Hello,

We supply bathroom fitters and need a mirror wall cabinet to hang over a 600 mm washbasin. Please plan for 20,000 a year at a works cost below 70 euros.

Shut, it must stay within 600 mm wide, 780 mm high and 170 mm deep. People want an unbroken mirror of at least 500 x 600 mm with nothing mounted on its face. There is often a wall on the right, so the open door may reach no more than 100 mm beyond the shut cabinet's right edge. It must still open to at least a right angle.

One finger should open it, with 15 N at most. It should stay where it is left, and pull itself shut over at least the last 10 degrees. An open door pushed against its limit with 50 N at the free edge must survive.

Inside we want two movable shelves, at least 90 mm deep, and room for a 200 mm bottle. Each shelf and the floor carry 5 kg. People lean on these cabinets, so the wall fixing must hold 60 kg.

One fitter works alone, with a screwdriver: no single lift above 8 kg. Once hung, each upper corner needs 8 mm of height correction and must take up 10 mm of uneven wall. The door needs 1.5 mm of correction each way in height, width and gap.

Expect steam, splashes and household cleaners. A broken mirror must hold together.

We make painted furniture and its fittings. We have no edge-banding line, our boring heads follow the 32 mm system, and glass reaches us cut and polished but never drilled.

Regards,
Purchasing, bathroom furniture

## Design

**What the brief turns into**

- Wall load: 60 kg, with two thirds on one side when somebody leans on a corner, is 400 N per side.
- Open door: 50 N at the free edge acts about half a metre from the hinges, so the hinges and not the door board are the critical parts.
- Handling: the complete cabinet without shelves comes to about 12 kg. It has to split into two lifts.

**1. One hinged door that overhangs the carcass**

A sliding mirror would need almost its own width beside the cabinet, and there is only 100 mm. Two doors would put a line through the mirror and need at least four hinges. One door on three hinges serves both the picture and the cost.

The door is 550 x 700 mm and the carcass 516 x 660 mm. The door therefore overhangs by 17 mm at each side and 20 mm at top and bottom. A finger hooks behind the left edge, so the face needs no handle.

**2. Hinge cups in the side panel**

A plain butt hinge would let the door swing, but gives no three-way adjustment, no quick removal and no closing force. A concealed hinge gives all three. Its usual place is with the cup in the door, but a cup 11.8 mm deep would all but pierce a 12 mm door board behind the mirror.

So the hinge is reversed. The cup sits in a 35 x 12 mm bore in the 16 mm right side, leaving 4 mm of board. At each hinge the door takes only a plate on its surface, held by two short screws. A four-bar linkage carries the overhanging edge round the outside of the side panel.

**3. A stop at 96 degrees**

At 96 degrees the door's outer corner stands 101 mm right of the side's inner face. Shut, the edge stands at 33 mm, so the door reaches 68 mm further out. At 110 degrees it would reach roughly 190 mm and hit the wall. The arm's cheeks land on the cup's rim to stop it.

**4. Three hinges, and steel where the pins run**

Each hinge takes 17 N of the 50 N push. About the linkage's momentary centre that is 17 N x 514 mm / 8.5 mm, or about 1 kN at the stop. The outer link then pulls with about 930 N. Two hinges would raise this by half.

Links and rocker are hardened 42CrMo4, and the cup pin is hardened C45 wire. Arm, carrier, cup and plate are zinc.

Door weight is a lesser load: 63 N x 250 mm / 450 mm gives about 35 N pull at the top hinge and the same push at the bottom one.

**5. Closing by spring and cam**

Two springs press a rocker on a cam of the inner link, each with about 36 N/mm x 3.6 mm = 130 N. The cam's corner pulls the door shut from 18 degrees. Beyond that the cam is round, and friction holds the door. Two 3 mm rubber bumpers set the gap.

**6. A door that clips off**

Door and mirror weigh about 6.5 kg, the carcass with its fittings about 5.5 kg. Each hinge carrier snaps onto its door plate, and a sprung lever releases it. The gap and width settings stay in the arm and carrier when the door is off.

**7. Painted MDF and undrilled glass**

Faced chipboard needs edge-banding, which the works lacks. Painted MDF seals faces and edges in one finish. Top and bottom are the same piece turned over, which saves a part.

An all-glass door would need drilled holes or hinges bonded to the glass. Instead a 3 mm mirror is taped to the MDF board. The four tapes cover 4 x 25 x 660 / (550 x 700) = 17% of the glass, too little to hold shards, so a safety film covers the whole back of the mirror.

**8. Shelves between the hinges**

The shelves are toughened glass, 477 x 100 x 5 mm. With 50 N spread evenly, bending gives about 7 MPa. Each has three heights 32 mm apart. At the lower shelf's highest setting its top is 5 mm below the middle hinge plate and just level with the lower end of that hinge's cup. The bottom space is 246 mm high, and 214 mm at the lowest setting.

**9. Adjustable hangers on one wall rail**

Screws through the back would hold the cabinet, but could not level it once hung. Two separate wall brackets would have to be set level with each other. One 494 mm rail with four slots avoids that, and lets the cabinet shift 6 mm each way.

Each side carries a zinc core with a 2 mm steel hook. One screw draws the hook in, and another draws a wedge that tilts it. The load runs from the side through a peg and two screws into the core, so the 3 mm back carries none of it.

**Making**

- Sides, top, bottom, back and door: routed and drilled MDF, then painted. Blind holes leave at least 3 mm in the sides and 2.5 mm in the door.
- Hinge bodies, hanger cores and wedges: die-cast zinc. At 60,000 hinges and 40,000 hangers a year the dies pay; they ask for draft and even walls.
- Links and rocker: moulded from steel powder, drilled, then hardened. Link eyes are 2.65 mm on 2.5 mm pins, to run free after plating.
- Cup pin: bent wire, hardened.
- Adjusting screws: cold headed and thread-rolled, with a turned neck. Springs: coiled from wire.
- Hooks and wall rail: stamped and bent steel, zinc plated.
- Covers and shelf supports: moulded ABS and clear PC.
- Bought: mirror, tape, shelves, dowels, bumpers, rivets, lever pins, depth nuts and standard screws.

**Assembly**

1. Build the hangers and screw them to the sides.
2. Dowel and glue top and bottom to the right side, slide in the back, and close with the left side. Push on the covers.
3. Build the hinges and screw their cups into the right side.
4. Tape the mirror to the door, screw on the plates, clip the door on and adjust it. Stick on the bumpers. Unclip the door again and pack it in its own carton.
5. On site, fix the rail, then hang and level the carcass. Refit the door, then add supports and shelves.

**Check against the brief**

- Outside size: met, 550 x 700 x 153.9 mm within 600 x 780 x 170 mm. With the hooks 11.5 mm out and the door gap 2 mm wider, the depth is 167.4 mm.
- Mirror: met, 550 x 700 mm for the 500 x 600 mm asked, with nothing on its face.
- Opening and side room: met, 96 degrees for at least 90, and 68 mm of the 100 mm allowed. A 2 mm gap setting, 64 mm from the arm's pivot, tilts the door by 1.8 degrees; that still gives 94 degrees one way and 82 mm the other.
- Opening force: to be tested; the estimate is 5 N plus friction.
- Stays open, closes itself: to be tested; the cam acts from 18 degrees. There is no damper.
- 50 N on the open door: missed by calculation, and to be tested once the pins are changed. The 2.5 mm pins and rivets at the links are the weakest point, and the plate screws have only 9 mm of bite. Each is pulled with 17 N x 478 mm / 15 mm / 2, or about 270 N, and the board's hold must be checked against that. Across link and cup walls, 930 N x 17.3 mm / 8 / 1.53 mm³ bends the pins at about 1,300 MPa, which leaves hardened C45 no margin and is too much for the arm's softer rivets, which bear the same pull. The cup pins must become thicker, and hardened pins must replace these rivets, to a size still to be worked out with the link eyes, the bore and the cup's thin walls.
- Shelf depth and bottle: met, 100 mm where 90 mm is needed, and at least 214 mm for the 200 mm bottle. Shut, the hinges take some room behind the door at the right.
- 5 kg on shelves and floor: low stress by calculation, 7 MPa in the glass and 50 N x 484 mm / 8 / 5,760 mm³ = 0.5 MPa in the floor; to be tested. The support pegs' ribs stand only 0.1 mm over the hole across the diameter, so some will sit loose until the glass holds them in.
- 60 kg on the wall: to be tested. The core has only 0.9 mm of wall beside the height screw. Its stress under 400 N and the core screws' hold in the MDF must be worked out first, and wall plugs chosen, which the model lacks.
- Lifts: met, about 6.5 kg at most against 8 kg, since door and carcass leave the works in separate cartons; together they weigh about 12 kg. The packed cartons are still to be weighed, as packing and 1.2 kg of shelves come on top.
- Corner correction: met in depth, since 11.5 of the hook's 13 mm of travel reach out from the flat-wall position and 1.5 mm remain to draw it in; about 11 mm in height by the wedge's travel, to be confirmed. Tilting the hook 4 mm down also draws its claw, 15 mm under the nut and 68.5 mm behind it, back by about 1 mm, which leaves about 10.5 mm for the 10 mm of uneven wall. A hook 2.5 mm shorter between eye and claw would reach out only 9 mm when level and about 8 mm when tilted.
- Door correction: met in height and width, 2 mm each way where 1.5 mm is required; about 2 mm in gap, to be confirmed.
- Steam and cleaners: to be tested on painted, plated and plastic samples.
- Broken mirror: to be tested with the chosen film and tape.
- Volume: the tooled processes suit 20,000 a year.
- Cost: not costed; quotes and works times must be summed against the 70 euros before release. One door, the shared top and bottom, and cast fittings serve it.
- Works limits: met; no edge-banding, no drilled glass, and shelf holes and each pair of plate holes at 32 mm. The pairs stand 225 mm apart, so each takes its own boring stroke. The sides' cup, hanger and dowel holes lie off that grid and are drilled on the router.

Two further weak points: nothing locks the hooks against lifting, only the 12 mm claws and the tightened depth screws. A knock from below could drop the cabinet, so each hook needs a lock to the rail, closed by screwdriver after levelling; it adds a part per hook, and the screwdriver's way to it through the back's notch, with the cover off, is still to be checked. The covers' small studs may hold weakly; their ribs and those of the support pegs must be sized on moulded samples.

The model that follows still has unlocked hooks and 2.5 mm pins, with the softer rivets in the arm. All three hold up its release: cabinet or door could fall.

design.py (build123d, millimetres) builds the pieces and their assembly, and ends with product, the parts list, where each made piece names the folder of its shop programs. Its other words: bodies: what moves as one, the first standing still; joins: how the copies of a body hold; joints: a tree, each at 0 in the pose drawn; stops: copies that meet at the end of a range; loops: pins that close a linkage; followers: pushed along until they touch; springs: their two ends; order: each copy with the way it comes from, and how far; show: about six seconds of the product at work; stands: false if it is held, hung or bolted down; mounted: what a wall, door or bench holds; carries: the load of its use; yearly: how many are made in a year; spec: the ratings, loads, sizes and flows of such a product. Part 1 of 2:

FILE: design.py
"""Mirror wall cabinet: one door on three reversed clip-on hinges, two glass shelves, two hangers."""
from math import acos, asin, degrees, radians, tan

from build123d import *


WIDTH, HEIGHT, DEPTH, BOARD = 516, 660, 135, 16
INSIDE = WIDTH - 2 * BOARD
BACK_Y, BACK_T = 107, 3
GROOVE_W, GROOVE_DEPTH, BACK_LAP = 3.6, 6, 5.5
NOTCH_W, NOTCH_H, NOTCH_R = 18, 34, 4  # the hooks pass through the back's upper corners
DOWEL_D, DOWEL_L, DOWEL_YS = 8, 30, (21, 85)
DOWEL_IN_SIDE, DOWEL_ROOM = 11, 1
DOWELS = [(y, z) for z in (BOARD / 2, HEIGHT - BOARD / 2) for y in DOWEL_YS]
PILOT_D, PILOT_DEPTH = 2.5, 13
BUMPER_D, BUMPER_X, BUMPER_Z = 8, -246.5, 8

# Shelves, on system 32 holes
SHELF_ZS, SHELF_T, SHELF_DEPTH, SHELF_Y = (262, 454), 5, 100, 5
PEG_D, PEG_PITCH, PEG_YS, PEG_HOLE_DEPTH = 5, 32, (20, 84), 8
SUPPORT_W, SUPPORT_TIP, SUPPORT_T, SUPPORT_UP, SUPPORT_DOWN = 9, 4, 2, 13, 5
SUPPORT_SHOULDER, SUPPORT_NECK, LEDGE_L, LEDGE_T = 2, 8, 8, 3.5
PEG_L, PEG_PLAY = 7.5, 0.05  # only its ribs grip; the glass keeps it from sliding out
RIB_R, RIB_PROUD, RIB_LEAD = 0.4, 0.05, 1  # ribs that hold pegs and studs with a finger's force
SHELF_PLAY = 3
SHELF_L = INSIDE - 2 * SUPPORT_T - SHELF_PLAY

# Door
DOOR_W, DOOR_H, DOOR_T, DOOR_R, DOOR_EDGE_R, MIRROR_T = 550, 700, 12, 22, 1, 3
FILM_T = 0.1  # safety film over the mirror's whole back holds the shards if it breaks
TAPE_W, TAPE_L, TAPE_T, TAPES, TAPE_PITCH = 25, 660, 0.8, 4, 160
GAP, OPENING = 3, 96
DOOR_EDGE = (DOOR_W - INSIDE) / 2
DOOR_DROP = (DOOR_H - HEIGHT) / 2
DOOR_PILOT_D, DOOR_PILOT_DEPTH = 5, 9.5  # system 32 holes for Euro screws
EURO_D, EURO_L, EURO_HEAD = 6.3, 13, 8.2

# Hinge. Plan sizes are those of the shut hinge, from the right side's inner front edge
HINGE_PITCH = 225
HINGE_ZS = [HEIGHT / 2 + i * HINGE_PITCH for i in (1, 0, -1)]
DRAFT = 1
PIN_A, PIN_B = Vector(2, 11.2), Vector(8, 18.2)  # in the cup
PIN_C, PIN_D = Vector(-13.5, 21), Vector(4.7, 32)  # in the arm
PIN_E, PIN_F = Vector(-18.7, 10.8), Vector(-78, 8.7)  # of rocker and release lever
RIVET_D, RIVET_GRIP, RIVET_HEAD_R, RIVET_HEAD_H, PIN_HOLE = 2.5, 18, 2.2, 1.5, 2.6
CUP_PIN_LEG, LEVER_PIN_L = 20, 14
BORE_D, BORE_DEPTH, BORE_Y = 35, 12, 22.5  # standard 35 mm cup bore, K = 5
CUP_SCREW_PITCH, CUP_SCREW_OFFSET = 48, 6  # standard 48/6 drilling pattern
CHEEK = 1.75  # the walls of cup and arm that carry the rivets
CUP_DEPTH, CUP_WALL, CUP_FLOOR, CUP_WIDE, CUP_BEVEL = 11.8, 1.4, 0.8, 24, 2.4
CUP_NARROW = RIVET_GRIP - 2 * CHEEK
CUP_R = BORE_D / 2 - 0.1
RIM_D, RIM_T = 37, 0.8
FLANGE_L, FLANGE_W, FLANGE_T = 62, 18.5, 2.5
EAR_R, EDGE_R = 4, 1.2
LINK_W, BAND_T, EYE_R, CORED_PIN = 13.8, 2.2, 2.5, 2.3
LINK_HOLE = 2.65  # the links' eyes run free on the cup pin after both are hardened and plated
KNEE, KNEE_R = Vector(-5, 17.4), 5.7
NOSE, CRANK, CRANK_FOOT, NOSE_LIP = Vector(7.8, 35), Vector(-21, 37), -23, 1.5
ARM_TOP, ARM_SKIRT, ARM_END, ARM_ROOF, CRANK_WALL = 15.5, 2.5, -79.5, 2, 1.7
LAND = ARM_TOP - ARM_ROOF
WINDOW_X, WINDOW_L, WINDOW_W = -45, 11, 10
PLATE_X, PLATE_SCREW_PITCH = -44, 32  # system 32 plate holes
WING_L, WING_W, WING_T, WING_SLOT, PLATE_W, PLATE_L = 52, 17, 4, 4, 19, 30

# Closing: two springs press a rocker on the inner link's cam. Its corner shuts the door from 18 degrees; beyond, it is round
CAM_R, CAM_TIP_R, CAM_CORNER, CAM_DWELL, ROCKER_AT = 8, 1, 253, 38, 266
SPRING_WIRE, SPRING_D, SPRING_COILS, SPRING_L, SPRING_FREE = 1.4, 7, 6, 13.2, 16.8
SEAT, SEAT_WALL, LIP_L, LIP_T, LIP_W = Vector(-24.7, 3.6), 1.6, 1.2, 0.9, 10
SEAT_LOW, SEAT_HIGH = SEAT.Y - SPRING_D / 2 - 0.1, SEAT.Y + SPRING_D / 2 + 0.2
SPRING_ZS = (SPRING_D / 2 + 0.05, -SPRING_D / 2 - 0.05)

# Setting: the arm rocks on the carrier's crown as the adjusting screw is turned, and slides under the clamp screw
ADJUST_X, ADJUST_D, ADJUST_PITCH, ADJUST_THREAD, ADJUST_BOSS = -31.5, 8, 1.25, 6.5, 11.5
CROSS_L, CROSS_W, CROSS_DEPTH = 4.8, 1.1, 2.5
NECK_D, FOOT_D, FOOT_T, NECK_PLAY = 4, 6.4, 1.5, 0.2
CLAMP_X, CLAMP_SLOT, SLIDE = -64, (8.4, 4.4), 2
BOSS_D, CLAMP_THREAD, CROWN_L, CROWN_DROP = 7.5, 8, 8.6, 0.3

# Clip: the carrier's front bar slides under the plate's nose at 45 degrees, its rear bar down a ramp, and the lever hooks under the tail
SOLE = WING_T - GAP
CARRIER_FRONT, CARRIER_END, CARRIER_TOP, CARRIER_W, CARRIER_GAP = -28.5, -81.3, 11.3, 14.5, 11.4
FORK_LOW, FORK_HIGH, FORK_END = 5.6, 7.6, -38
NOSE_X, RAMP_X, BAR_L, BAR_H = -41.5, -71.5, 4, 2.4
RAIL_W, RAIL_H, RAIL_WALL, RAIL_END, CATCH_PLAY = 11.1, 4, 1.8, -68, 0.05
CLIP_PLAY = 0.15  # at nose and at ramp, so that carrier and plate go together as cast and plated
CATCH, CATCH_L, LEVER_W, LEVER_T, LEVER_SWING = Vector(-78.5, 1.3), 1.2, 11, 2.2, 13
LEVER_SEAT, LEVER_PEG_R, LEVER_PEG_L = Vector(-71.3, 10.6), 1, 1.2
LEVER_WIRE, LEVER_SPRING_D, LEVER_COILS, LEVER_FREE = 0.5, 4, 6, 9.7
TAB_X, TAB_TOP, TAB_FOOT, TAB_W, PAD_W = -83.3, 12.5, 3.5, 18.5, 13.5
BAR_TOP, DECK_LOW = SOLE + BAR_H, CARRIER_TOP - 0.3
DECK_FRONT, DECK_END = CLAMP_X + CROWN_L / 2, CLAMP_X - CROWN_L / 2
FRONT_BAR = [(NOSE_X, SOLE), (NOSE_X - BAR_L, SOLE), (NOSE_X - BAR_L - BAR_H, BAR_TOP), (NOSE_X - BAR_H, BAR_TOP)]
REAR_BAR = [(DECK_END - 0.8, SOLE), (RAMP_X, SOLE), (RAMP_X - BAR_H, BAR_TOP), (DECK_END - 0.8, BAR_TOP)]
NOSE_ROOT, NOSE_H, TAIL_X, TAIL_FOOT = NOSE_X + CLIP_PLAY, RAIL_H - 1, CATCH.X + CATCH_L + 0.3, CATCH.X + CATCH_L + 0.5
ADJUST_L, NECK_L, LEVER_SPRING_L = ARM_TOP - FORK_HIGH, FORK_HIGH - FORK_LOW + NECK_PLAY, LEVER_SEAT.Y - BAR_TOP

# Hanger. Depths are from the carcass front, heights from the depth screw's axis
HANGER_Z, HANGER_OFF = 626.5, 6.7
COVER_FRONT, COVER_T, COVER_WALL, COVER_UP, COVER_DOWN = 41, 15, 1.5, 17, 18.5
COVER_CHIN, COVER_HEEL, COVER_FLANGE, COVER_R, ACCESS = 10, 63, 5, 2, (7, 5.5)
MOUTH_AT, MOUTH_L, MOUTH_DEPTH, MOUTH_SILL = 0.73, 10, 1.8, 3.4  # the opening in the chin, for the height screw's driver
CORE_FRONT, CORE_UP, CORE_WALL, WEB_T = 46, 15.3, 2.5, 6
CORE_BOSS_R, CORE_SCREWS, CORE_PEG_Y, CORE_PEG_L = 4.2, (51, 79), 96, 10
CORE_BOSS_Z = CORE_UP - CORE_BOSS_R
LEDGE_END, NUT_STOP, HOOK_STOP = 69, 71.5, Vector(98, -13.7)
STUDS, STUD_D, STUD_L, STUD_PLAY = [(65, CORE_BOSS_Z), (76, -13.5)], 3, 4, 0.15
LIFT_HEAD, LIFT_ANGLE, LIFT_STOP, LIFT_BORE = Vector(66, -12.5), 25, 25.5, 4.2  # the height screw's line
WEDGE_AT, WEDGE_L, WEDGE_H, WEDGE_SOLE_R = 33, 8, 7.2, 15
NUT_Y, NUT_D, NUT_L, NUT_HOLE, DEPTH_SCREW_L, HEIGHT_SCREW_L = 56.5, 7, 10, 7.2, 25, 50
HOOK_END, HOOK_UP, HOOK_DOWN, HOOK_EYE, HOOK_T, HOOK_GAP, HOOK_R = 133.5, 3, 10, 6.5, 2, 6.4, 1.6
CLAW_L, CLAW_LAND, CLAW_TIP = 12, 5, 4
WALL_W, WALL_T, WALL_H, WALL_JOGGLE, WALL_LIP, WALL_R = INSIDE + 10, 2, 72, 10, 14, 3
WALL_SLOT, WALL_SLOT_XS, WALL_SLOT_Z = (18, 5.5), (-232, -168, 168, 232), 38
LIP_Y = DEPTH - WALL_JOGGLE
WALL_Z = HANGER_Z - HOOK_DOWN - WALL_H
RELIEF_Y, RELIEF_ZS, RELIEF_DEPTH, RELIEF_R = 120, (518, 630), 11, 6.5  # room in the sides for the wall plate's ends
HOOK_OUTLINE = [  # depth, height, corner radius
    (HOOK_END, HOOK_UP, 0), (NUT_Y + 7, HOOK_UP, 2), (NUT_Y + 2, HOOK_EYE, 6), (NUT_Y - HOOK_EYE, HOOK_EYE, 6),
    (NUT_Y - HOOK_EYE, -HOOK_EYE, 6), (NUT_Y + 1.8, -HOOK_EYE, 6), (NUT_Y + 4.5, -5, 2), (NUT_Y + 15, -5, 3), (NUT_Y + 26, -HOOK_DOWN, 3),
    (LIP_Y + 0.5, -HOOK_DOWN, 0.5), (LIP_Y, -HOOK_DOWN - CLAW_LAND, 0.5), (HOOK_END - CLAW_TIP, -HOOK_DOWN - CLAW_L, 0.5), (HOOK_END, -HOOK_DOWN - CLAW_L, 0)]

M4, PAN_HEAD_D, CORED_D = 4, 8, 3
LEFT, RIGHT = 1, -1
BASE = (Align.CENTER, Align.CENTER, Align.MIN)
HEAD = (Align.CENTER, Align.CENTER, Align.MAX)


def turned(vector, angle):
    return vector.rotate(Axis.Z, angle)


def polar(radius, angle):
    return turned(Vector(radius, 0), angle)


def heading(vector):
    return Vector(1, 0).get_signed_angle(vector, Vector(0, 0, 1))


def door_pose(angle):
    """The four-bar linkage: where arm and door stand when the door is open by this angle."""
    inner, outer = (PIN_C - PIN_A).length, (PIN_D - PIN_B).length
    span = PIN_B - turned(PIN_D - PIN_C, angle) - PIN_A
    corner = degrees(acos((inner**2 + span.length**2 - outer**2) / (2 * inner * span.length)))
    return Pos(PIN_A + turned(span.normalized(), -corner) * inner) * Rot(Z=angle) * Pos(-PIN_C)


def moved(place, point):
    return (place * Pos(point)).position


OPEN = door_pose(OPENING)
OPEN_C, OPEN_D = moved(OPEN, PIN_C), moved(OPEN, PIN_D)
INNER_SWING = (heading(OPEN_C - PIN_A) - heading(PIN_C - PIN_A)) % 360
OUTER_HEADING = heading(OPEN_D - PIN_B) % 360
OUTER_L, CUP_PIN_R = (PIN_D - PIN_B).length, (PIN_B - PIN_A).length / 2
LIFT = Pos(LIFT_HEAD) * Rot(Z=LIFT_ANGLE)

# The back of the inner link is tangent to its eyes and to its knee
KNEE_RISE = KNEE_R + BAND_T - EYE_R
LEG_A = heading(KNEE - PIN_A) - degrees(asin(KNEE_RISE / (KNEE - PIN_A).length))
LEG_C = (heading(PIN_C - KNEE) + degrees(asin(KNEE_RISE / (PIN_C - KNEE).length))) % 360


def side_holes(hand):
    """Blind holes in a side's inner face: (diameter, depth, places), with x as depth and y as height."""
    holes = [
        (DOWEL_D, DOWEL_IN_SIDE + DOWEL_ROOM, [*DOWELS, (CORE_PEG_Y, HANGER_Z + CORE_BOSS_Z)]),
        (PEG_D, PEG_HOLE_DEPTH, [(y, z + i * PEG_PITCH) for y in PEG_YS for z in SHELF_ZS for i in (-1, 0, 1)]),
        (PILOT_D, PILOT_DEPTH, [(y, HANGER_Z + CORE_BOSS_Z) for y in CORE_SCREWS]),
    ]
    if hand == RIGHT:
        holes[2][2].extend((BORE_Y + CUP_SCREW_OFFSET, z + i * CUP_SCREW_PITCH / 2) for z in HINGE_ZS for i in (1, -1))
        holes.append((BORE_D, BORE_DEPTH, [(BORE_Y, z) for z in HINGE_ZS]))
    return [(d, depth, [(hand * y, z) for y, z in places]) for d, depth, places in holes]


GROOVE_Y = BACK_Y + BACK_T / 2
GROOVE_L = HEIGHT - 2 * (BOARD - GROOVE_DEPTH) + GROOVE_W
DOOR_PILOTS = [(DOOR_EDGE - PLATE_X, DOOR_DROP + z + i * PLATE_SCREW_PITCH / 2) for z in HINGE_ZS for i in (1, -1)]
BACK_W, BACK_H = INSIDE + 2 * BACK_LAP, HEIGHT - 2 * (BOARD - BACK_LAP)


def make_side(hand):
    with BuildPart() as side:
        with Locations((hand * DEPTH / 2, HEIGHT / 2)):
            Box(DEPTH, HEIGHT, BOARD, align=HEAD)
        with BuildSketch():
            with Locations((hand * GROOVE_Y, HEIGHT / 2)):
                SlotOverall(GROOVE_L, GROOVE_W, rotation=90)
        extrude(amount=-GROOVE_DEPTH, mode=Mode.SUBTRACT)
        with BuildSketch():
            with Locations((hand * DEPTH, sum(RELIEF_ZS) / 2)):
                RectangleRounded(2 * (DEPTH - RELIEF_Y), RELIEF_ZS[1] - RELIEF_ZS[0], RELIEF_R)
        extrude(amount=-RELIEF_DEPTH, mode=Mode.SUBTRACT)
        for d, depth, places in side_holes(hand):
            with Locations(*places):
                Hole(d / 2, depth)
    return side.part


def make_left_side():
    return make_side(LEFT)


def make_right_side():
    return make_side(RIGHT)


def make_cross_panel():
    """Top and bottom are one piece, turned over."""
    with BuildPart() as panel:
        with Locations((0, DEPTH / 2)):
            Box(INSIDE, DEPTH, BOARD, align=HEAD)
        with Locations((0, GROOVE_Y)):
            Box(INSIDE, GROOVE_W, GROOVE_DEPTH, align=HEAD, mode=Mode.SUBTRACT)
        for end in (1, -1):
            with Locations(*[Plane((end * INSIDE / 2, y, -BOARD / 2), z_dir=(end, 0, 0)) for y in DOWEL_YS]):
                Hole(DOWEL_D / 2, DOWEL_L - DOWEL_IN_SIDE + DOWEL_ROOM)
    return panel.part


def make_back():
    with BuildPart() as back:
        with BuildSketch():
            Rectangle(BACK_W, BACK_H)
            with Locations((BACK_W / 2, BACK_H / 2), (-BACK_W / 2, BACK_H / 2)):
                RectangleRounded(2 * (NOTCH_W + BACK_LAP), 2 * (NOTCH_H + BACK_LAP), NOTCH_R, mode=Mode.SUBTRACT)
        extrude(amount=-BACK_T)
    return back.part


def make_door():
    with BuildPart() as door:
        with BuildSketch():
            RectangleRounded(DOOR_W, DOOR_H, DOOR_R, align=Align.MIN)
        extrude(amount=-DOOR_T)
        fillet(door.edges().group_by(Axis.Z)[-1], DOOR_EDGE_R)
        with Locations(*DOOR_PILOTS):
            Hole(DOOR_PILOT_D / 2, DOOR_PILOT_DEPTH)
    return door.part


def make_mirror():
    with BuildPart() as mirror_glass:
        with BuildSketch():
            RectangleRounded(DOOR_W, DOOR_H, DOOR_R, align=Align.MIN)
        extrude(amount=-FILM_T - MIRROR_T)
    return mirror_glass.part


def make_mirror_tape():
    with BuildPart() as tape:
        Box(TAPE_W, TAPE_L, TAPE_T, align=HEAD)
    return tape.part


def make_shelf():
    with BuildPart() as shelf:
        Box(SHELF_L, SHELF_DEPTH, SHELF_T, align=(Align.CENTER, Align.MIN, Align.MIN))
        chamfer(shelf.edges(), 0.5)
    return shelf.part


def ribbed_peg(d, length, hole_d):
    """A drafted peg that points to -z, with four straight ribs that bite into its hole"""
    with BuildPart() as peg:
        with BuildSketch():
            Circle(d / 2)
        extrude(amount=-length, taper=DRAFT / 2)
        chamfer(peg.edges().group_by(Axis.Z)[0], 0.3)
        with PolarLocations(hole_d / 2 + RIB_PROUD - RIB_R, 4, start_angle=45):
            Cylinder(RIB_R, length - 2 * RIB_LEAD, align=HEAD)
            with Locations((0, 0, 2 * RIB_LEAD - length)):
                Cone(RIB_R / 4, RIB_R, RIB_LEAD, align=HEAD)
    return peg.part


def make_shelf_support():
    """Its back narrows upward, and so passes the middle hinge cup when the shelf is set high."""
    peg = ribbed_peg(PEG_D - PEG_PLAY, PEG_L, PEG_D)
    with BuildPart() as support:
        with BuildSketch() as outline:
            half = [(SUPPORT_W / 2, -SUPPORT_DOWN), (SUPPORT_W / 2, SUPPORT_SHOULDER),
                    (SUPPORT_TIP / 2, SUPPORT_NECK), (SUPPORT_TIP / 2, SUPPORT_UP)]
            Polygon(*half, *[(-x, y) for x, y in half[::-1]], align=None)
            fillet(outline.vertices(), 1.5)
        extrude(amount=SUPPORT_T)
        draft(support.faces().filter_by(Axis.Z, reverse=True), Plane.XY, DRAFT)
        with BuildSketch(Plane.XY.offset(SUPPORT_T)):
            RectangleRounded(SUPPORT_W - 1, LEDGE_T, 1, align=(Align.CENTER, Align.MAX))
        extrude(amount=LEDGE_L, taper=DRAFT / 2)
        add(peg)
        with BuildSketch(Plane.XY.offset(-PEG_L)):  # the peg is cored
            Circle(1)
        extrude(amount=6, taper=DRAFT, mode=Mode.SUBTRACT)
    return support.part


def cup_pocket():
    """Narrow where it guides the links, wide where the arm's nose enters."""
    with BuildSketch() as pocket:
        Rectangle(BORE_D, CUP_NARROW)
        Rectangle(BORE_D / 2, CUP_WIDE, align=(Align.MIN, Align.CENTER))
        Circle(CUP_R - CUP_WALL, mode=Mode.INTERSECT)
        fillet(pocket.vertices(), 0.7)
    return pocket.sketch


def cup_body():
    """Round in the bore, with flats that leave room for the cup pin."""
    with BuildPart() as body:
        with BuildSketch():
            Rectangle(BORE_D, RIVET_GRIP)
            with Locations((-CUP_WALL, 0)):
                Rectangle(BORE_D, CUP_WIDE + 2 * CUP_WALL, align=(Align.MIN, Align.CENTER))
            Circle(CUP_R, mode=Mode.INTERSECT)
        extrude(amount=-CUP_DEPTH, taper=DRAFT)
    return body.part


def make_hinge_cup(drilled=True):
    """The flange lies on z = 0, and x points to the cabinet's back."""
    body, pocket = cup_body(), cup_pocket()
    with BuildPart() as cup:
        with BuildSketch():
            RectangleRounded(FLANGE_W, FLANGE_L, EAR_R, align=(Align.MIN, Align.CENTER))
        extrude(amount=FLANGE_T, taper=3 * DRAFT)
        fillet(cup.edges().group_by(Axis.Z)[-1], EDGE_R)
        with BuildSketch():
            Rectangle(BORE_D / 2, CUP_WIDE)
        extrude(amount=FLANGE_T, taper=-2 * DRAFT, mode=Mode.SUBTRACT)
        Cylinder(RIM_D / 2, RIM_T, align=BASE)
        add(body)
        extrude(pocket, amount=CUP_FLOOR - CUP_DEPTH, taper=DRAFT, mode=Mode.SUBTRACT)
        fillet(cup.faces().filter_by(Plane.XY).sort_by(Axis.Z)[1].edges(), 0.4)
        extrude(pocket, amount=FLANGE_T, taper=-2 * DRAFT, mode=Mode.SUBTRACT)
        with BuildSketch(Plane.XZ):  # the rim is cut away and the wall bevelled for the inner link
            foot = pocket.vertices().sort_by(Axis.X)[0].X
            Polygon((-RIM_D, RIM_T), (-RIM_D, 0), (foot - CUP_BEVEL, 0), (foot + 1, -CUP_BEVEL - 1), (foot + 1, RIM_T), align=None)
        extrude(amount=CUP_NARROW / 2 - 0.05, both=True, mode=Mode.SUBTRACT)
        with Locations(*[(CUP_SCREW_OFFSET, i * CUP_SCREW_PITCH / 2, FLANGE_T) for i in (1, -1)]):
            CounterSinkHole(2, 3.5, counter_sink_angle=90)
        if drilled:
            with Locations(*[Pos(pin.Y - BORE_Y, 0, -pin.X) * Rot(X=90) for pin in (PIN_A, PIN_B)]):
                Cylinder(PIN_HOLE / 2, CUP_WIDE, mode=Mode.SUBTRACT)
    return cup.part


def make_cup_pin():
    """One bent, hardened wire carries both links, and the bore in the side shuts it in"""
    with BuildPart() as pin:
        with BuildLine(Plane.XZ) as wire:
            bow = CenterArc((0, 0), CUP_PIN_R, 0, 180)
            for x, end in ((CUP_PIN_R, 0), (-CUP_PIN_R, 1)):
                Line(bow @ end, (x, -CUP_PIN_LEG))
        with BuildSketch(Plane.XY.offset(-CUP_PIN_LEG)):
            with Locations((CUP_PIN_R, 0)):
                Circle(RIVET_D / 2)
        sweep(path=wire.line)
    return pin.part

def drafted(outline, width, level, angle=DRAFT):
    """The outline as a solid of this width at y = level, which narrows toward +y."""
    with BuildPart() as bar:
        with BuildSketch(Plane.YZ):
            half = [(y, width / 2 + (level - y) * tan(radians(angle))) for y in (-2 * GAP, CRANK.Y + 1)]
            Polygon(*[(y, -z) for y, z in half], *half[::-1], align=None)
        extrude(amount=100, both=True)
        extrude(outline, amount=width, both=True, mode=Mode.INTERSECT)
    return bar.part


def shape(*corners):
    with BuildSketch() as sketch:
        Polygon(*corners, align=None)
    return sketch.sketch

def arm_outline():
    """The cheeks' edge under the nose lies on the cup's rim at full opening: this is the door's stop."""
    stop = [moved(OPEN.inverse(), Vector(x, y)) for x, y in ((-RIM_T, 14.5), (-RIM_T, -0.9), (BOARD + 1, -0.9))]
    foot, wall = SEAT_LOW - LIP_T, SEAT.X - SEAT_WALL
    with BuildSketch() as outline:
        Polygon(NOSE, CRANK, (ARM_END + 0.6, CRANK.Y), (ARM_END, ARM_SKIRT), (wall - 1, ARM_SKIRT), (wall, foot),
                (stop[2].X - 1, foot), *stop[::-1], align=None)
        fillet(outline.vertices().filter_by(lambda v: v.X > 0), 2.8)
        fillet(outline.vertices().filter_by(lambda v: CRANK.X + 1 < v.X < 0 and abs(v.Y - stop[2].Y) > 1), 1.5)
    return outline.sketch


def arm_channel():
    """The room between the arm's cheeks, for links and carrier; a wall across it takes the springs."""
    under, top, wall = NOSE.Y + 0.4 - CRANK_WALL, CRANK.Y, SEAT.X - SEAT_WALL
    room = shape((NOSE.X + 1, -GAP), (NOSE.X + 1, top), (NOSE_LIP, top), (NOSE_LIP - 0.1, under), CRANK + (CRANK_WALL, -CRANK_WALL - 0.1),
                 (CRANK_FOOT + CRANK_WALL, LAND), (SEAT.X + LIP_L + 0.2, LAND), (SEAT.X + LIP_L, SEAT_HIGH), (SEAT.X, SEAT_HIGH), (SEAT.X - 0.1, -GAP))
    tunnel = shape((wall + 0.05, -GAP), (wall - 0.2, LAND), (ARM_END - 1, LAND), (ARM_END - 1, -GAP))
    rooms = [drafted(outline, CUP_NARROW, PIN_C.Y) for outline in (room, tunnel)]
    with BuildPart() as channel:
        add(rooms)
        with BuildSketch(Plane.ZX.offset(ARM_TOP)):  # boss for the adjusting screw
            with Locations((0, ADJUST_X)):
                Circle(ADJUST_BOSS / 2)
        extrude(amount=-ADJUST_THREAD, taper=2 * DRAFT, mode=Mode.SUBTRACT)
    return channel.part


def make_hinge_arm(drilled=True):
    outline, channel = arm_outline(), arm_channel()
    with BuildSketch() as profile:
        Polygon((NOSE.X, -GAP), NOSE, CRANK, (CRANK_FOOT, ARM_TOP), (ARM_END, ARM_TOP), (ARM_END, -GAP), align=None)
        fillet(profile.vertices().filter_by_position(Axis.X, CRANK_FOOT, CRANK.X), 2.5)
    body = drafted(profile.sketch, RIVET_GRIP, PIN_E.Y, DRAFT / 2)
    with BuildPart() as arm:
        add(body)
        fillet(arm.edges().filter_by(lambda e: e.center().Y > ARM_TOP - 0.1 and abs(e.center().Z) > 1 and ARM_END < e.center().X < NOSE.X - 1), EDGE_R)
        extrude(outline, amount=RIVET_GRIP, both=True, mode=Mode.INTERSECT)
        add(channel, mode=Mode.SUBTRACT)
        with Locations((SEAT.X - 1, SEAT_LOW)):  # this lip keeps the springs on their seat
            Box(LIP_L + 1, LIP_T, LIP_W, align=(Align.MIN, Align.MAX, Align.CENTER))
        with BuildSketch(Plane.ZX.offset(ARM_TOP)):
            with Locations((0, WINDOW_X)):
                RectangleRounded(WINDOW_W, WINDOW_L, 1)
            with Locations((0, CLAMP_X)):
                SlotOverall(*CLAMP_SLOT, rotation=90)
        extrude(amount=-ARM_ROOF, mode=Mode.SUBTRACT)
        if drilled:
            with Locations(PIN_C, PIN_D, PIN_E):
                Hole(PIN_HOLE / 2)
        with BuildSketch(Plane.ZX.offset(ARM_TOP)):
            with Locations((0, ADJUST_X)):
                Circle((ADJUST_D if drilled else ADJUST_D - 2) / 2)
        extrude(amount=-ADJUST_THREAD, taper=0 if drilled else 2 * DRAFT, mode=Mode.SUBTRACT)
    return arm.part


def cross_outline():
    tip, half = CROSS_L / 2, CROSS_W / 2
    return [turned(Vector(corner), angle) for angle in range(0, 360, 90) for corner in ((tip, -half), (tip, half), (half, half))]


def make_adjusting_screw():
    """Its neck lies in the carrier's fork, so that it both pushes and pulls the arm."""
    with BuildPart() as screw:
        Cylinder(ADJUST_D / 2, ADJUST_L, align=BASE)
        Cylinder(NECK_D / 2, NECK_L, align=HEAD)
        with Locations((0, 0, -NECK_L)):
            Cylinder(FOOT_D / 2, FOOT_T, align=HEAD)
        with BuildSketch(Plane.XY.offset(ADJUST_L)):
            Polygon(*cross_outline(), align=None)
        extrude(amount=-CROSS_DEPTH, mode=Mode.SUBTRACT)
    return screw.part


def carrier_room(side):
    """The room between the carrier's walls, below (-1) or above (1) its cross bars."""
    y = CRANK.Y if side > 0 else -GAP
    corners = [(CARRIER_FRONT + 1, FORK_LOW), (FORK_END, FORK_LOW), *FRONT_BAR[:3], (DECK_FRONT, DECK_LOW), (DECK_END, DECK_LOW),
               *REAR_BAR[:3], (RAMP_X - 2 * BAR_H, SOLE), (CARRIER_END - 1, SOLE), (CARRIER_END - 1, y), (CARRIER_FRONT + 1, y)]
    return drafted(shape(*corners[::-side]), CARRIER_GAP, SOLE if side > 0 else DECK_LOW, -side * DRAFT)


def make_hinge_carrier(drilled=True):
    """Two walls, tied by a fork for the adjusting screw, two bars for the plate and a crown for the arm"""
    wall = drafted(shape((CARRIER_FRONT, SOLE), (CARRIER_FRONT - 0.2, FORK_HIGH), (FORK_END - 2, FORK_HIGH), (FORK_END - 5, CARRIER_TOP),
                         (CARRIER_END + 0.3, CARRIER_TOP), (CARRIER_END, SOLE)), CARRIER_W, LAND)
    with BuildSketch() as bars:
        Polygon((CARRIER_FRONT - 0.2, FORK_LOW), (CARRIER_FRONT - 0.2, FORK_HIGH), (FORK_END, FORK_HIGH), (FORK_END, FORK_LOW), align=None)
        Polygon(*FRONT_BAR[::-1], align=None)
        Polygon(*REAR_BAR[::-1], align=None)
        with BuildLine():
            crown = ThreePointArc((DECK_FRONT, LAND - CROWN_DROP), (CLAMP_X, LAND), (DECK_END, LAND - CROWN_DROP))
            Polyline(crown @ 1, (DECK_END, DECK_LOW), (DECK_FRONT, DECK_LOW), crown @ 0)
        make_face()
    rooms, ties = [carrier_room(1), carrier_room(-1)], drafted(bars.sketch, CARRIER_W, LAND)
    stop = PIN_F + turned(LEVER_SEAT + (LEVER_PEG_R, -LEVER_PEG_L) - PIN_F, -LEVER_SWING)
    with BuildPart() as carrier:
        add(wall)
        add(rooms, mode=Mode.SUBTRACT)
        add(ties)
        with BuildSketch(Plane.ZX.offset(DECK_LOW)):  # boss for the clamp screw
            with Locations((0, CLAMP_X)):
                Circle(BOSS_D / 2)
        extrude(amount=LAND - CLAMP_THREAD - DECK_LOW, taper=2 * DRAFT)
        with BuildSketch(Plane.ZX.offset(BAR_TOP)):  # this post guides the lever's spring and stops the lever
            with Locations((0, LEVER_SEAT.X)):
                Circle(LEVER_PEG_R + 0.3)
        extrude(amount=stop.Y - BAR_TOP, taper=2 * DRAFT)
        with BuildSketch(Plane.ZX.offset(FORK_HIGH)):
            with Locations((0, ADJUST_X + SLIDE)):
                SlotCenterToCenter(4 * SLIDE, NECK_D + 0.2, rotation=90)
        extrude(amount=FORK_LOW - FORK_HIGH, mode=Mode.SUBTRACT)
        with BuildSketch(Plane.ZX.offset(LAND)):
            with Locations((0, CLAMP_X)):
                Circle((M4 if drilled else CORED_D) / 2)
        extrude(amount=-CLAMP_THREAD if drilled else 1 - CLAMP_THREAD, taper=0 if drilled else 2 * DRAFT, mode=Mode.SUBTRACT)
        if drilled:
            with Locations(PIN_F):
                Hole(PIN_HOLE / 2)
    return carrier.part


def under_nose():
    """The window through which the die forms the underside of the plate's nose."""
    return drafted(shape((NOSE_ROOT + 0.1, -2 * GAP), (NOSE_ROOT, SOLE), (NOSE_ROOT - NOSE_H, SOLE + NOSE_H), (NOSE_ROOT - NOSE_H - 0.3, -2 * GAP)), RAIL_W + 0.2, SOLE + NOSE_H)


def make_hinge_plate():
    ramp, rail, top = RAMP_X - CLIP_PLAY, NOSE_X - BAR_L - 0.6, SOLE + RAIL_H
    sole = drafted(shape((PLATE_X, -GAP), (PLATE_X, SOLE), (TAIL_X, SOLE), (TAIL_FOOT, -GAP)), CARRIER_W + 0.6, SOLE)
    with BuildSketch() as raised:  # nose, rail and tail
        Polygon((NOSE_ROOT, SOLE), (FORK_END - 0.5, SOLE), (FORK_END - 1, top), (NOSE_ROOT - NOSE_H, top), (NOSE_ROOT - NOSE_H, SOLE + NOSE_H), align=None)
        Polygon((rail, SOLE), (rail - RAIL_H, top), (RAIL_END + 0.5, top), (RAIL_END, SOLE), align=None)
        Polygon((ramp, SOLE), (ramp - BAR_H, BAR_TOP), (CATCH.X + 1, BAR_TOP), (CATCH.X, BAR_TOP - 1), CATCH, (TAIL_X, CATCH.Y), (TAIL_X, SOLE), align=None)
    posts, window = drafted(raised.sketch, RAIL_W, SOLE, 2 * DRAFT), under_nose()
    with BuildPart() as plate:
        with BuildSketch(Plane.ZX.offset(-GAP)) as cross:
            with Locations((0, PLATE_X)):
                RectangleRounded(WING_L, WING_W, EAR_R)
                Rectangle(PLATE_W, PLATE_L)
            fillet(cross.vertices().filter_by(lambda v: abs(abs(v.X) - PLATE_W / 2) < 0.1), 3)
        extrude(amount=WING_T, taper=3 * DRAFT)
        fillet(plate.edges().group_by(Axis.Y)[-1], EDGE_R)
        add([sole, posts])
        add(window, mode=Mode.SUBTRACT)
        with BuildSketch(Plane.ZX.offset(-GAP)):  # the rail is cored from below
            with Locations((0, RAIL_END + RAIL_WALL)):
                RectangleRounded(RAIL_W - 2 * RAIL_WALL, rail - RAIL_H - RAIL_END - 2 * RAIL_WALL, 1.5, align=(Align.CENTER, Align.MIN))
        extrude(amount=top + GAP - RAIL_WALL, taper=2 * DRAFT, mode=Mode.SUBTRACT)
        with BuildSketch(Plane.ZX.offset(SOLE)):  # oval countersinks give the door its height adjustment
            with Locations((PLATE_SCREW_PITCH / 2, PLATE_X), (-PLATE_SCREW_PITCH / 2, PLATE_X)):
                SlotCenterToCenter(WING_SLOT, EURO_HEAD)
        extrude(amount=-0.8, taper=45, mode=Mode.SUBTRACT)
        extrude(plate.faces().filter_by(Plane.XZ).filter_by_position(Axis.Y, SOLE - 0.9, SOLE - 0.7), amount=-WING_T, taper=DRAFT, mode=Mode.SUBTRACT)
    return plate.part


def make_release_lever(drilled=True):
    """A finger lifts the tab; the hook hangs straight under the pivot, so that a load does not open it."""
    back, hook, arm_top = CATCH.X - LEVER_T, CATCH - (0, CATCH_PLAY), LEVER_SEAT.Y + 1.8
    with BuildSketch() as outline:
        Polygon(hook, hook + (CATCH_L, 0), hook + (CATCH_L, -0.8), hook + (0, -LEVER_T), (back, hook.Y - LEVER_T), (back, PIN_F.Y - 1.5),
                (TAB_X - 1, PIN_F.Y - 1.5), (TAB_X - 1, PIN_F.Y + 1.5), (back, PIN_F.Y + 1.5), (PIN_F.X + 1, arm_top),
                (LEVER_SEAT.X + 2.3, arm_top), LEVER_SEAT + (2.3, 0), (PIN_F.X + EYE_R + 1, LEVER_SEAT.Y), (PIN_F.X + EYE_R, PIN_F.Y - 1.5), (CATCH.X, PIN_F.Y - EYE_R - 0.5), align=None)
        fillet(outline.vertices().filter_by(lambda v: v.Y > PIN_F.Y - 4 and v.X > TAB_X), 0.6)
    tab = shape((TAB_X, TAB_TOP), (TAB_X - 1.8, TAB_TOP), (TAB_X - 2.4, PIN_F.Y - 2), (TAB_X - 1.8, TAB_FOOT), (TAB_X, TAB_FOOT))
    pad = shape((TAB_X - 1, TAB_TOP - 0.3), (TAB_X - 2.5, TAB_TOP - 0.3), (TAB_X - 3.1, PIN_F.Y - 2), (TAB_X - 1, PIN_F.Y - 2.3))
    with BuildPart() as lever:
        for sketch, width in ((outline.sketch, LEVER_W), (tab, TAB_W), (pad, PAD_W)):
            extrude(sketch, amount=width / 2, dir=(0, 0, 1))
        draft(lever.faces().filter_by(Axis.Z, reverse=True), Plane.XY, DRAFT)
        mirror(about=Plane.XY)
        with Locations(Pos(LEVER_SEAT) * Rot(X=90)):
            Cylinder(LEVER_PEG_R, 2 * LEVER_PEG_L)
        if drilled:
            with Locations(PIN_F):
                Hole(PIN_HOLE / 2)
    return lever.part


def link(outline, pins, hole_d):
    """Links and rocker are one outline each, drafted from the middle. They are hardened, to bear cam and stop."""
    with BuildPart() as part:
        extrude(outline, amount=LINK_W / 2, dir=(0, 0, 1))
        draft(part.faces().filter_by(Axis.Z, reverse=True), Plane.XY, DRAFT / 2)
        mirror(about=Plane.XY)
        with Locations(*pins):
            Hole(hole_d / 2)
    return part.part


def make_inner_link(drilled=True):
    """Two eyes, the cam, and a band whose knee reaches round the cup's rim"""
    to_band = Vector(0, BAND_T / 2 - EYE_R)
    with BuildSketch() as outline:
        with BuildLine():
            dwell = CenterArc(PIN_C, CAM_R - CAM_TIP_R, CAM_CORNER - CAM_DWELL, CAM_DWELL)
            Polyline(dwell @ 1, PIN_C, dwell @ 0)
        make_face()
        offset(amount=CAM_TIP_R)
        with BuildLine():
            knee = CenterArc(KNEE, KNEE_R + BAND_T / 2, LEG_A - 90, LEG_C - LEG_A)
            Line(PIN_A + turned(to_band, LEG_A), knee @ 0)
            Line(knee @ 1, PIN_C + turned(to_band, LEG_C))
        trace(line_width=BAND_T)
        with Locations(PIN_A, PIN_C):
            Circle(EYE_R)
        necks = [pin + (KNEE - pin).normalized() * EYE_R for pin in (PIN_A, PIN_C)]
        necks += [PIN_C + polar(EYE_R, angle) for angle in (CAM_CORNER + 20, CAM_CORNER - CAM_DWELL - 20)]
        fillet([outline.vertices().sort_by_distance(neck)[0] for neck in necks], 1)
    return link(outline.sketch, (PIN_A, PIN_C), LINK_HOLE if drilled else CORED_PIN)


def make_outer_link(drilled=True):
    """Its band lies to one side, and so clears the inner link"""
    with BuildSketch() as outline:
        Rectangle(OUTER_L, EYE_R, align=(Align.MIN, Align.MAX))
        with Locations((0, 0), (OUTER_L, 0)):
            Circle(EYE_R)
        fillet(outline.vertices().filter_by(lambda v: abs(v.Y) < 0.1 and 0 < v.X < OUTER_L), 1)
    return link(outline.sketch, ((0, 0), (OUTER_L, 0)), LINK_HOLE if drilled else CORED_PIN)


def make_rocker(drilled=True):
    """Its nose rides on the cam, and its foot takes the springs"""
    nose, face, foot = PIN_C + polar(CAM_R + CAM_TIP_R, ROCKER_AT), SEAT.X + SPRING_L, SEAT_LOW - LIP_T
    with BuildSketch() as outline:
        Polygon(PIN_E - (0, EYE_R - 0.3), (face, SEAT_HIGH), (face, SEAT_LOW), (face - LIP_L, SEAT_LOW), (face - LIP_L, foot), (face + BAND_T, foot),
                (face + BAND_T, SEAT_HIGH + 1.5), nose + (CAM_TIP_R, 0), nose - (CAM_TIP_R, 0), (PIN_E.X, nose.Y), align=None)
        fillet(outline.vertices().filter_by(lambda v: v.X > face + 1), 1)
        with Locations(PIN_E):
            Circle(EYE_R)
        with Locations(nose):
            Circle(CAM_TIP_R)
    return link(outline.sketch, [PIN_E], PIN_HOLE if drilled else CORED_PIN)


def make_spring(d, wire, length):
    with BuildPart() as spring:
        Cylinder(d / 2, length, align=BASE)
        Hole(d / 2 - wire)
    return spring.part


def make_hanger_core(hand):
    """The hook straddles its web, and both screws pass through closed holes; its peg carries the side panel"""
    seat = [moved(LIFT, corner) for corner in ((-5, LIFT_BORE), (0, LIFT_BORE), (0, -4.6))]
    ramp = [moved(LIFT, corner) for corner in ((LIFT_STOP, -WEDGE_H / 2), (LIFT_STOP, WEDGE_H / 2), (HEIGHT_SCREW_L + 1, WEDGE_H / 2))]
    inner, beam, top = CORE_FRONT + CORE_WALL, CORE_BOSS_Z - CORE_BOSS_R, CORE_UP - CORE_WALL
    base = [(inner, CORE_UP), (CORE_FRONT, CORE_UP), (CORE_FRONT, -COVER_CHIN + 0.2), *seat, (HOOK_STOP.X, seat[2].Y), HOOK_STOP]
    screws, peg = [(y, CORE_BOSS_Z) for y in CORE_SCREWS], (CORE_PEG_Y, CORE_BOSS_Z)
    with BuildPart() as core:
        with BuildSketch():  # web
            Polygon(*base, (ramp[0].X, HOOK_STOP.Y), *ramp, (ramp[2].X, CORE_UP), align=None)
            Polygon((inner, -HOOK_EYE), (NUT_STOP, -HOOK_EYE), (NUT_STOP, beam), (inner, beam), align=None, mode=Mode.SUBTRACT)
        extrude(amount=WEB_T / 2, taper=DRAFT)
        with BuildSketch(Plane.XY.offset(WEB_T / 2)):
            Polygon((NUT_STOP + 2, top), (NUT_STOP + 2, -CORE_WALL), (ramp[2].X - 2 * CORE_WALL, top), align=None)
        extrude(amount=-WEB_T / 4, taper=2 * DRAFT, mode=Mode.SUBTRACT)
        with BuildSketch():  # front wall, ledge under the hook's eye, seat of the height screw, and the hook's lower stop
            Polygon(*base, (LEDGE_END + 1, HOOK_STOP.Y), (LEDGE_END, -HOOK_EYE), (inner, -HOOK_EYE), align=None)
        extrude(amount=HANGER_OFF, taper=DRAFT)
        for places, outside, d, depth in (([*screws, peg], CORE_BOSS_R - 0.1, M4, HANGER_OFF), (STUDS, STUD_D, STUD_D, STUD_L + 0.5)):
            with BuildSketch():
                with Locations(*places):
                    Circle(outside)
            extrude(amount=HANGER_OFF, taper=DRAFT)
            with BuildSketch(Plane.XY.offset(HANGER_OFF)):
                with Locations(*places):
                    Circle(d / 2)
            extrude(amount=-depth, taper=DRAFT, mode=Mode.SUBTRACT)
        mirror(about=Plane.XY)
        with Locations(Pos(*peg, -HANGER_OFF)):
            Cone(DOWEL_D / 2 - 0.12, DOWEL_D / 2 - 0.03, CORE_PEG_L, align=HEAD)
            Cone(M4 / 2 + 0.2, M4 / 2, CORE_PEG_L, align=HEAD, mode=Mode.SUBTRACT)
        with Locations(*[(*screw, HANGER_OFF) for screw in screws]):
            Cone(1, 3.5, 2.5, align=HEAD, mode=Mode.SUBTRACT)
        if hand == RIGHT:
            mirror(about=Plane.XZ, mode=Mode.REPLACE)
    return core.part


def core_bores(hand):
    """The holes of depth screw and height screw: a plane at the mouth, whose z points in, and the depth."""
    lift = polar(1, LIFT_ANGLE)
    return [(Plane((CORE_FRONT, 0, 0), z_dir=(1, 0, 0)), CORE_WALL + 2),
            (Plane((LIFT_HEAD.X, hand * LIFT_HEAD.Y, 0), z_dir=(lift.X, hand * lift.Y, 0)), LIFT_STOP + 2)]


def make_drilled_core(hand):
    casting = make_hanger_core(hand)
    with BuildPart() as core:
        add(casting)
        for mouth, depth in core_bores(hand):
            with Locations(mouth):
                Cylinder(LIFT_BORE / 2, depth, align=BASE, mode=Mode.SUBTRACT)
    return core.part


def make_hanger_wedge(drilled=True):
    """The height screw draws it along the core's ramp, and its wings press the hook down"""
    middle = moved(LIFT, (WEDGE_AT + WEDGE_L / 2, 0))
    with BuildPart() as wedge:
        with BuildSketch():
            with Locations(middle):
                RectangleRounded(WEDGE_L, WEDGE_H, 0.5, rotation=LIFT_ANGLE)
        extrude(amount=WEB_T / 2, taper=DRAFT)
        with BuildSketch():
            with Locations(middle):
                RectangleRounded(WEDGE_L, WEDGE_H, 0.5, rotation=LIFT_ANGLE)
            with Locations((middle.X, HOOK_UP + WEDGE_SOLE_R - 0.06)):
                Circle(WEDGE_SOLE_R, mode=Mode.INTERSECT)
        extrude(amount=HOOK_GAP / 2 + HOOK_T, taper=DRAFT)
        mirror(about=Plane.XY)
        if drilled:
            with Locations(Plane(middle, z_dir=polar(1, LIFT_ANGLE))):
                Hole(M4 / 2)
    return wedge.part


def cover_block(inset, end):
    """The cover's outside, or its hollow."""
    chin, heel = Vector(COVER_FRONT + inset, 0.7 * inset - COVER_CHIN), Vector(COVER_HEEL + inset / 5, inset - COVER_DOWN)
    with BuildPart() as block:
        with BuildSketch() as outline:
            Polygon(chin, heel, (end, heel.Y), (end, COVER_UP - inset), (chin.X, COVER_UP - inset), align=None)
            fillet(outline.vertices().filter_by(lambda v: v.X < end - 1), COVER_R + 0.5 - inset)
        extrude(amount=COVER_T - inset, taper=DRAFT / 2)
        fillet(block.edges().group_by(Axis.Z)[-1].sort_by(Axis.X)[:-1], COVER_R - inset)
    return block.part

def make_cover(hand):
    """It only hides the hanger, and carries nothing."""
    outside, hollow, stud = cover_block(0, BACK_Y), cover_block(COVER_WALL, BACK_Y + 5), ribbed_peg(STUD_D - STUD_PLAY, STUD_L, STUD_D)
    chin, heel = Vector(COVER_FRONT, -COVER_CHIN), Vector(COVER_HEEL, -COVER_DOWN)
    with BuildPart() as cover:
        add(outside)
        with BuildSketch(Plane.XY.offset(COVER_T - COVER_R)):  # the flange hides the notch in the back
            with Locations((BACK_Y - 0.2, (COVER_UP - COVER_DOWN) / 2)):
                Rectangle(COVER_WALL, COVER_UP + COVER_DOWN - 0.4, align=(Align.MAX, Align.CENTER))
        extrude(amount=COVER_R + COVER_FLANGE, taper=DRAFT)
        add(hollow, mode=Mode.SUBTRACT)
        with Locations(*[(y, z, COVER_T - COVER_WALL) for y, z in STUDS]):
            add(stud)
        with BuildSketch(Plane.YZ.offset(COVER_FRONT)):
            with Locations((0, HANGER_OFF)):
                SlotOverall(*ACCESS)
        extrude(amount=2 * COVER_WALL, mode=Mode.SUBTRACT)
        with BuildSketch(Plane.XY.offset(MOUTH_SILL)):
            with Locations(chin + (heel - chin) * MOUTH_AT):
                RectangleRounded(MOUTH_L, 2 * MOUTH_DEPTH + 1, 0.5, rotation=heading(heel - chin))
        extrude(amount=COVER_T - MOUTH_SILL, taper=-DRAFT, mode=Mode.SUBTRACT)
        if hand == RIGHT:
            mirror(about=Plane.XZ, mode=Mode.REPLACE)
    return cover.part


def make_left_cover():
    return make_cover(LEFT)


def make_right_cover():
    return make_cover(RIGHT)


def make_hanger_hook():
    """A fork: its eyes hold the depth nut, and its claw drops behind the wall plate's lip"""
    with BuildPart() as hook:
        with BuildSketch() as outline:
            Polygon(*[(x, y) for x, y, r in HOOK_OUTLINE], align=None)
            for x, y, r in HOOK_OUTLINE[1:-1]:
                fillet(outline.vertices().sort_by_distance((x, y))[0], r)
            with Locations((NUT_Y, 0)):
                Circle(NUT_HOLE / 2, mode=Mode.SUBTRACT)
        extrude(amount=HOOK_GAP / 2 + HOOK_T, both=True)
        fillet(hook.edges().filter_by(Axis.Y).group_by(Axis.X)[-1], HOOK_R + HOOK_T)
        with BuildSketch(Plane.XZ):
            RectangleRounded(2 * (HOOK_END - HOOK_T), HOOK_GAP, HOOK_R)
        extrude(amount=HOOK_DOWN + CLAW_L, both=True, mode=Mode.SUBTRACT)
    return hook.part


def wall_plate_line():
    """The middle of the sheet: foot, 45 degree joggle, lip."""
    foot, lip, knee = -WALL_T / 2, -WALL_T / 2 - WALL_JOGGLE, WALL_H - WALL_LIP
    return [(foot, 0), (foot, knee - WALL_JOGGLE), (lip, knee), (lip, WALL_H)]


def make_wall_plate():
    """One rail for both hooks, with slots. The wall is at y = 0"""
    with BuildPart() as plate:
        with BuildSketch(Plane.YZ):
            with BuildLine():
                FilletPolyline(*wall_plate_line(), radius=WALL_R + WALL_T / 2)
            trace(line_width=WALL_T)
        extrude(amount=WALL_W / 2, both=True)
        with BuildSketch(Plane.XZ):
            with Locations(*[(x, WALL_SLOT_Z) for x in WALL_SLOT_XS]):
                SlotOverall(*WALL_SLOT)
        extrude(amount=WALL_T, mode=Mode.SUBTRACT)
    return plate.part


def cross_recess(size, top):
    with BuildPart() as recess:
        with BuildSketch(Plane.XY.offset(top)):
            Rectangle(size, size / 5)
            Rectangle(size / 5, size)
        extrude(amount=-size / 2)
        with Locations((0, 0, top)):
            Cone(size / 6, size / 2, size / 2, align=HEAD, mode=Mode.INTERSECT)
    return recess.part


def make_wood_screw(d, length):
    recess = cross_recess(d, 0)
    with BuildPart() as screw:
        with BuildSketch(Plane.XZ):
            Polygon((0, 0), (0, -length), (0.15, -length), (d / 2, 1.2 * d - length), (d / 2, -d / 2), (d, 0), align=None)
        revolve(axis=Axis.Z)
        add(recess, mode=Mode.SUBTRACT)
    return screw.part


def make_euro_screw():
    recess, r, head = cross_recess(4.5, 0), EURO_D / 2, EURO_HEAD / 2
    with BuildPart() as screw:
        with BuildSketch(Plane.XZ):
            Polygon((0, 0), (0, -EURO_L), (r - 0.7, -EURO_L), (r, 0.7 - EURO_L), (r, r - head), (head, 0), align=None)
        revolve(axis=Axis.Z)
        add(recess, mode=Mode.SUBTRACT)
    return screw.part


def make_pan_screw(length, d=M4, head_d=PAN_HEAD_D, head_h=3.1):
    recess = cross_recess(d, head_h)
    with BuildPart() as screw:
        Cylinder(head_d / 2, head_h, align=BASE)
        fillet(screw.edges().sort_by(Axis.Z)[-1], head_h * 0.55)
        Cylinder(d / 2, length, align=HEAD)
        add(recess, mode=Mode.SUBTRACT)
    return screw.part


def make_rivet():
    with BuildPart() as rivet:
        with BuildSketch(Plane.XZ):
            with BuildLine():
                shank = Polyline((RIVET_HEAD_R, 0), (RIVET_D / 2, 0), (RIVET_D / 2, -RIVET_GRIP), (RIVET_HEAD_R, -RIVET_GRIP))
                axis = Line((0, RIVET_HEAD_H), (0, -RIVET_GRIP - RIVET_HEAD_H))
                for end in (0, 1):
                    TangentArc(axis @ end, shank @ end, tangent=(1, 0))
            make_face()
        revolve(axis=Axis.Z)
    return rivet.part


def make_lever_pin():
    with BuildPart() as pin:
        Cylinder(RIVET_D / 2, LEVER_PIN_L, align=BASE)
        chamfer(pin.edges().filter_by(GeomType.CIRCLE), 0.25)
    return pin.part


def make_cross_dowel():
    with BuildPart() as nut:
        Cylinder(NUT_D / 2, NUT_L)
        with Locations(Plane.YZ):
            Hole(M4 / 2)
    return nut.part


def make_dowel():
    with BuildPart() as dowel:
        Cylinder(DOWEL_D / 2 - 0.03, DOWEL_L, align=BASE)
        chamfer(dowel.edges().filter_by(GeomType.CIRCLE), 0.8)
    return dowel.part


def make_bumper():
    with BuildPart() as bumper:
        Cone(BUMPER_D / 2 - 0.65, BUMPER_D / 2, GAP, align=HEAD)
    return bumper.part


CARCASS = Pos(Z=DOOR_DROP)


def on_side(hand, y, z):
    """On a side's inner face: x points to the back, z into the cabinet."""
    return CARCASS * Plane((-hand * INSIDE / 2, y, z), x_dir=(0, 1, 0), z_dir=(hand, 0, 0)).location


def upright(hand, y, z):
    """On a side's inner face: y points up, z into the cabinet."""
    return CARCASS * Plane((-hand * INSIDE / 2, y, z), x_dir=(0, hand, 0), z_dir=(hand, 0, 0)).location


HANDS = (LEFT, RIGHT)
HINGES = [CARCASS * Pos(INSIDE / 2, 0, z) for z in HINGE_ZS]
HANGERS = [CARCASS * Pos(-hand * (INSIDE / 2 - HANGER_OFF), 0, HANGER_Z) * Plane.YZ.location for hand in HANDS]
ARMS = [at * OPEN for at in HINGES]
DOOR = Pos(X=INSIDE / 2) * OPEN * Plane((DOOR_EDGE, -GAP, 0), x_dir=(-1, 0, 0), z_dir=(0, 1, 0)).location
INNER = Pos(PIN_A) * Rot(Z=INNER_SWING) * Pos(-PIN_A)
OUTER = Pos(PIN_B) * Rot(Z=OUTER_HEADING)
CUP_PIN = Pos((PIN_A + PIN_B) / 2) * Pos(Z=RIVET_GRIP / 2) * Rot(Z=heading(PIN_B - PIN_A))
TO_BACK, TO_FRONT, TO_RIGHT, TO_LEFT = Rot(X=-90), Rot(X=90), Rot(Y=90), Rot(Y=-90)

if __name__ == "__main__":
    cross_panel, shelf, support, dowel, bumper = make_cross_panel(), make_shelf(), make_shelf_support(), make_dowel(), make_bumper()
    cup, cup_pin, arm, plate, rivet = make_hinge_cup(), make_cup_pin(), make_hinge_arm(), make_hinge_plate(), make_rivet()
    inner_link, outer_link, rocker = make_inner_link(), make_outer_link(), make_rocker()
    carrier, lever, lever_pin = make_hinge_carrier(), make_release_lever(), make_lever_pin()
    spring, lever_spring = make_spring(SPRING_D, SPRING_WIRE, SPRING_L), make_spring(LEVER_SPRING_D, LEVER_WIRE, LEVER_SPRING_L)
    hook, wedge, nut = make_hanger_hook(), make_hanger_wedge(), make_cross_dowel()
    cup_screw, plate_screw, core_screw = make_wood_screw(3.5, 15), make_euro_screw(), make_wood_screw(3.5, 25)
    adjusting_screw, clamp_screw = make_adjusting_screw(), make_pan_screw(10)
    depth_screw, height_screw = make_pan_screw(DEPTH_SCREW_L), make_pan_screw(HEIGHT_SCREW_L)
    wall_screw, tape = make_pan_screw(38, 4.8, 9.5, 3.7), make_mirror_tape()
    assembly = Compound(children=[
        upright(LEFT, 0, 0) * make_left_side(),  # Left side-1
        upright(RIGHT, 0, 0) * make_right_side(),  # Right side-1
        CARCASS * Pos(0, 0, BOARD) * cross_panel,  # Cross panel-1
        CARCASS * Pos(0, 0, HEIGHT - BOARD) * Rot(Y=180) * cross_panel,  # Cross panel-2
        CARCASS * Pos(0, BACK_Y, HEIGHT / 2) * TO_FRONT * make_back(),  # Back-1
        *[on_side(h, y, z) * Pos(Z=-DOWEL_IN_SIDE) * dowel for h in HANDS for y, z in DOWELS],  # Dowel
        *[CARCASS * Pos(BUMPER_X, 0, z) * TO_BACK * bumper for z in (BUMPER_Z, HEIGHT - BUMPER_Z)],  # Bumper
        *[upright(h, y, z) * support for z in SHELF_ZS for h in HANDS for y in PEG_YS],  # Shelf support
        *[CARCASS * Pos(0, SHELF_Y, z) * shelf for z in SHELF_ZS],  # Shelf
        DOOR * make_door(),  # Door-1
        *[DOOR * Pos(DOOR_W / 2, DOOR_H / 2, -DOOR_T) * place * tape for place in GridLocations(TAPE_PITCH, 0, TAPES, 1)],  # Mirror tape
        DOOR * Pos(Z=-DOOR_T - TAPE_T) * make_mirror(),  # Mirror-1
        *[on_side(RIGHT, BORE_Y, z) * cup for z in HINGE_ZS],  # Hinge cup
        *[on_side(RIGHT, BORE_Y, z) * Pos(CUP_SCREW_OFFSET, i * CUP_SCREW_PITCH / 2, FLANGE_T) * cup_screw for z in HINGE_ZS for i in (1, -1)],  # Cup screw
        *[at * CUP_PIN * cup_pin for at in HINGES],  # Cup pin
        *[at * INNER * inner_link for at in HINGES],  # Inner link
        *[at * OUTER * outer_link for at in HINGES],  # Outer link
        *[at * arm for at in ARMS],  # Hinge arm
        *[at * rocker for at in ARMS],  # Rocker
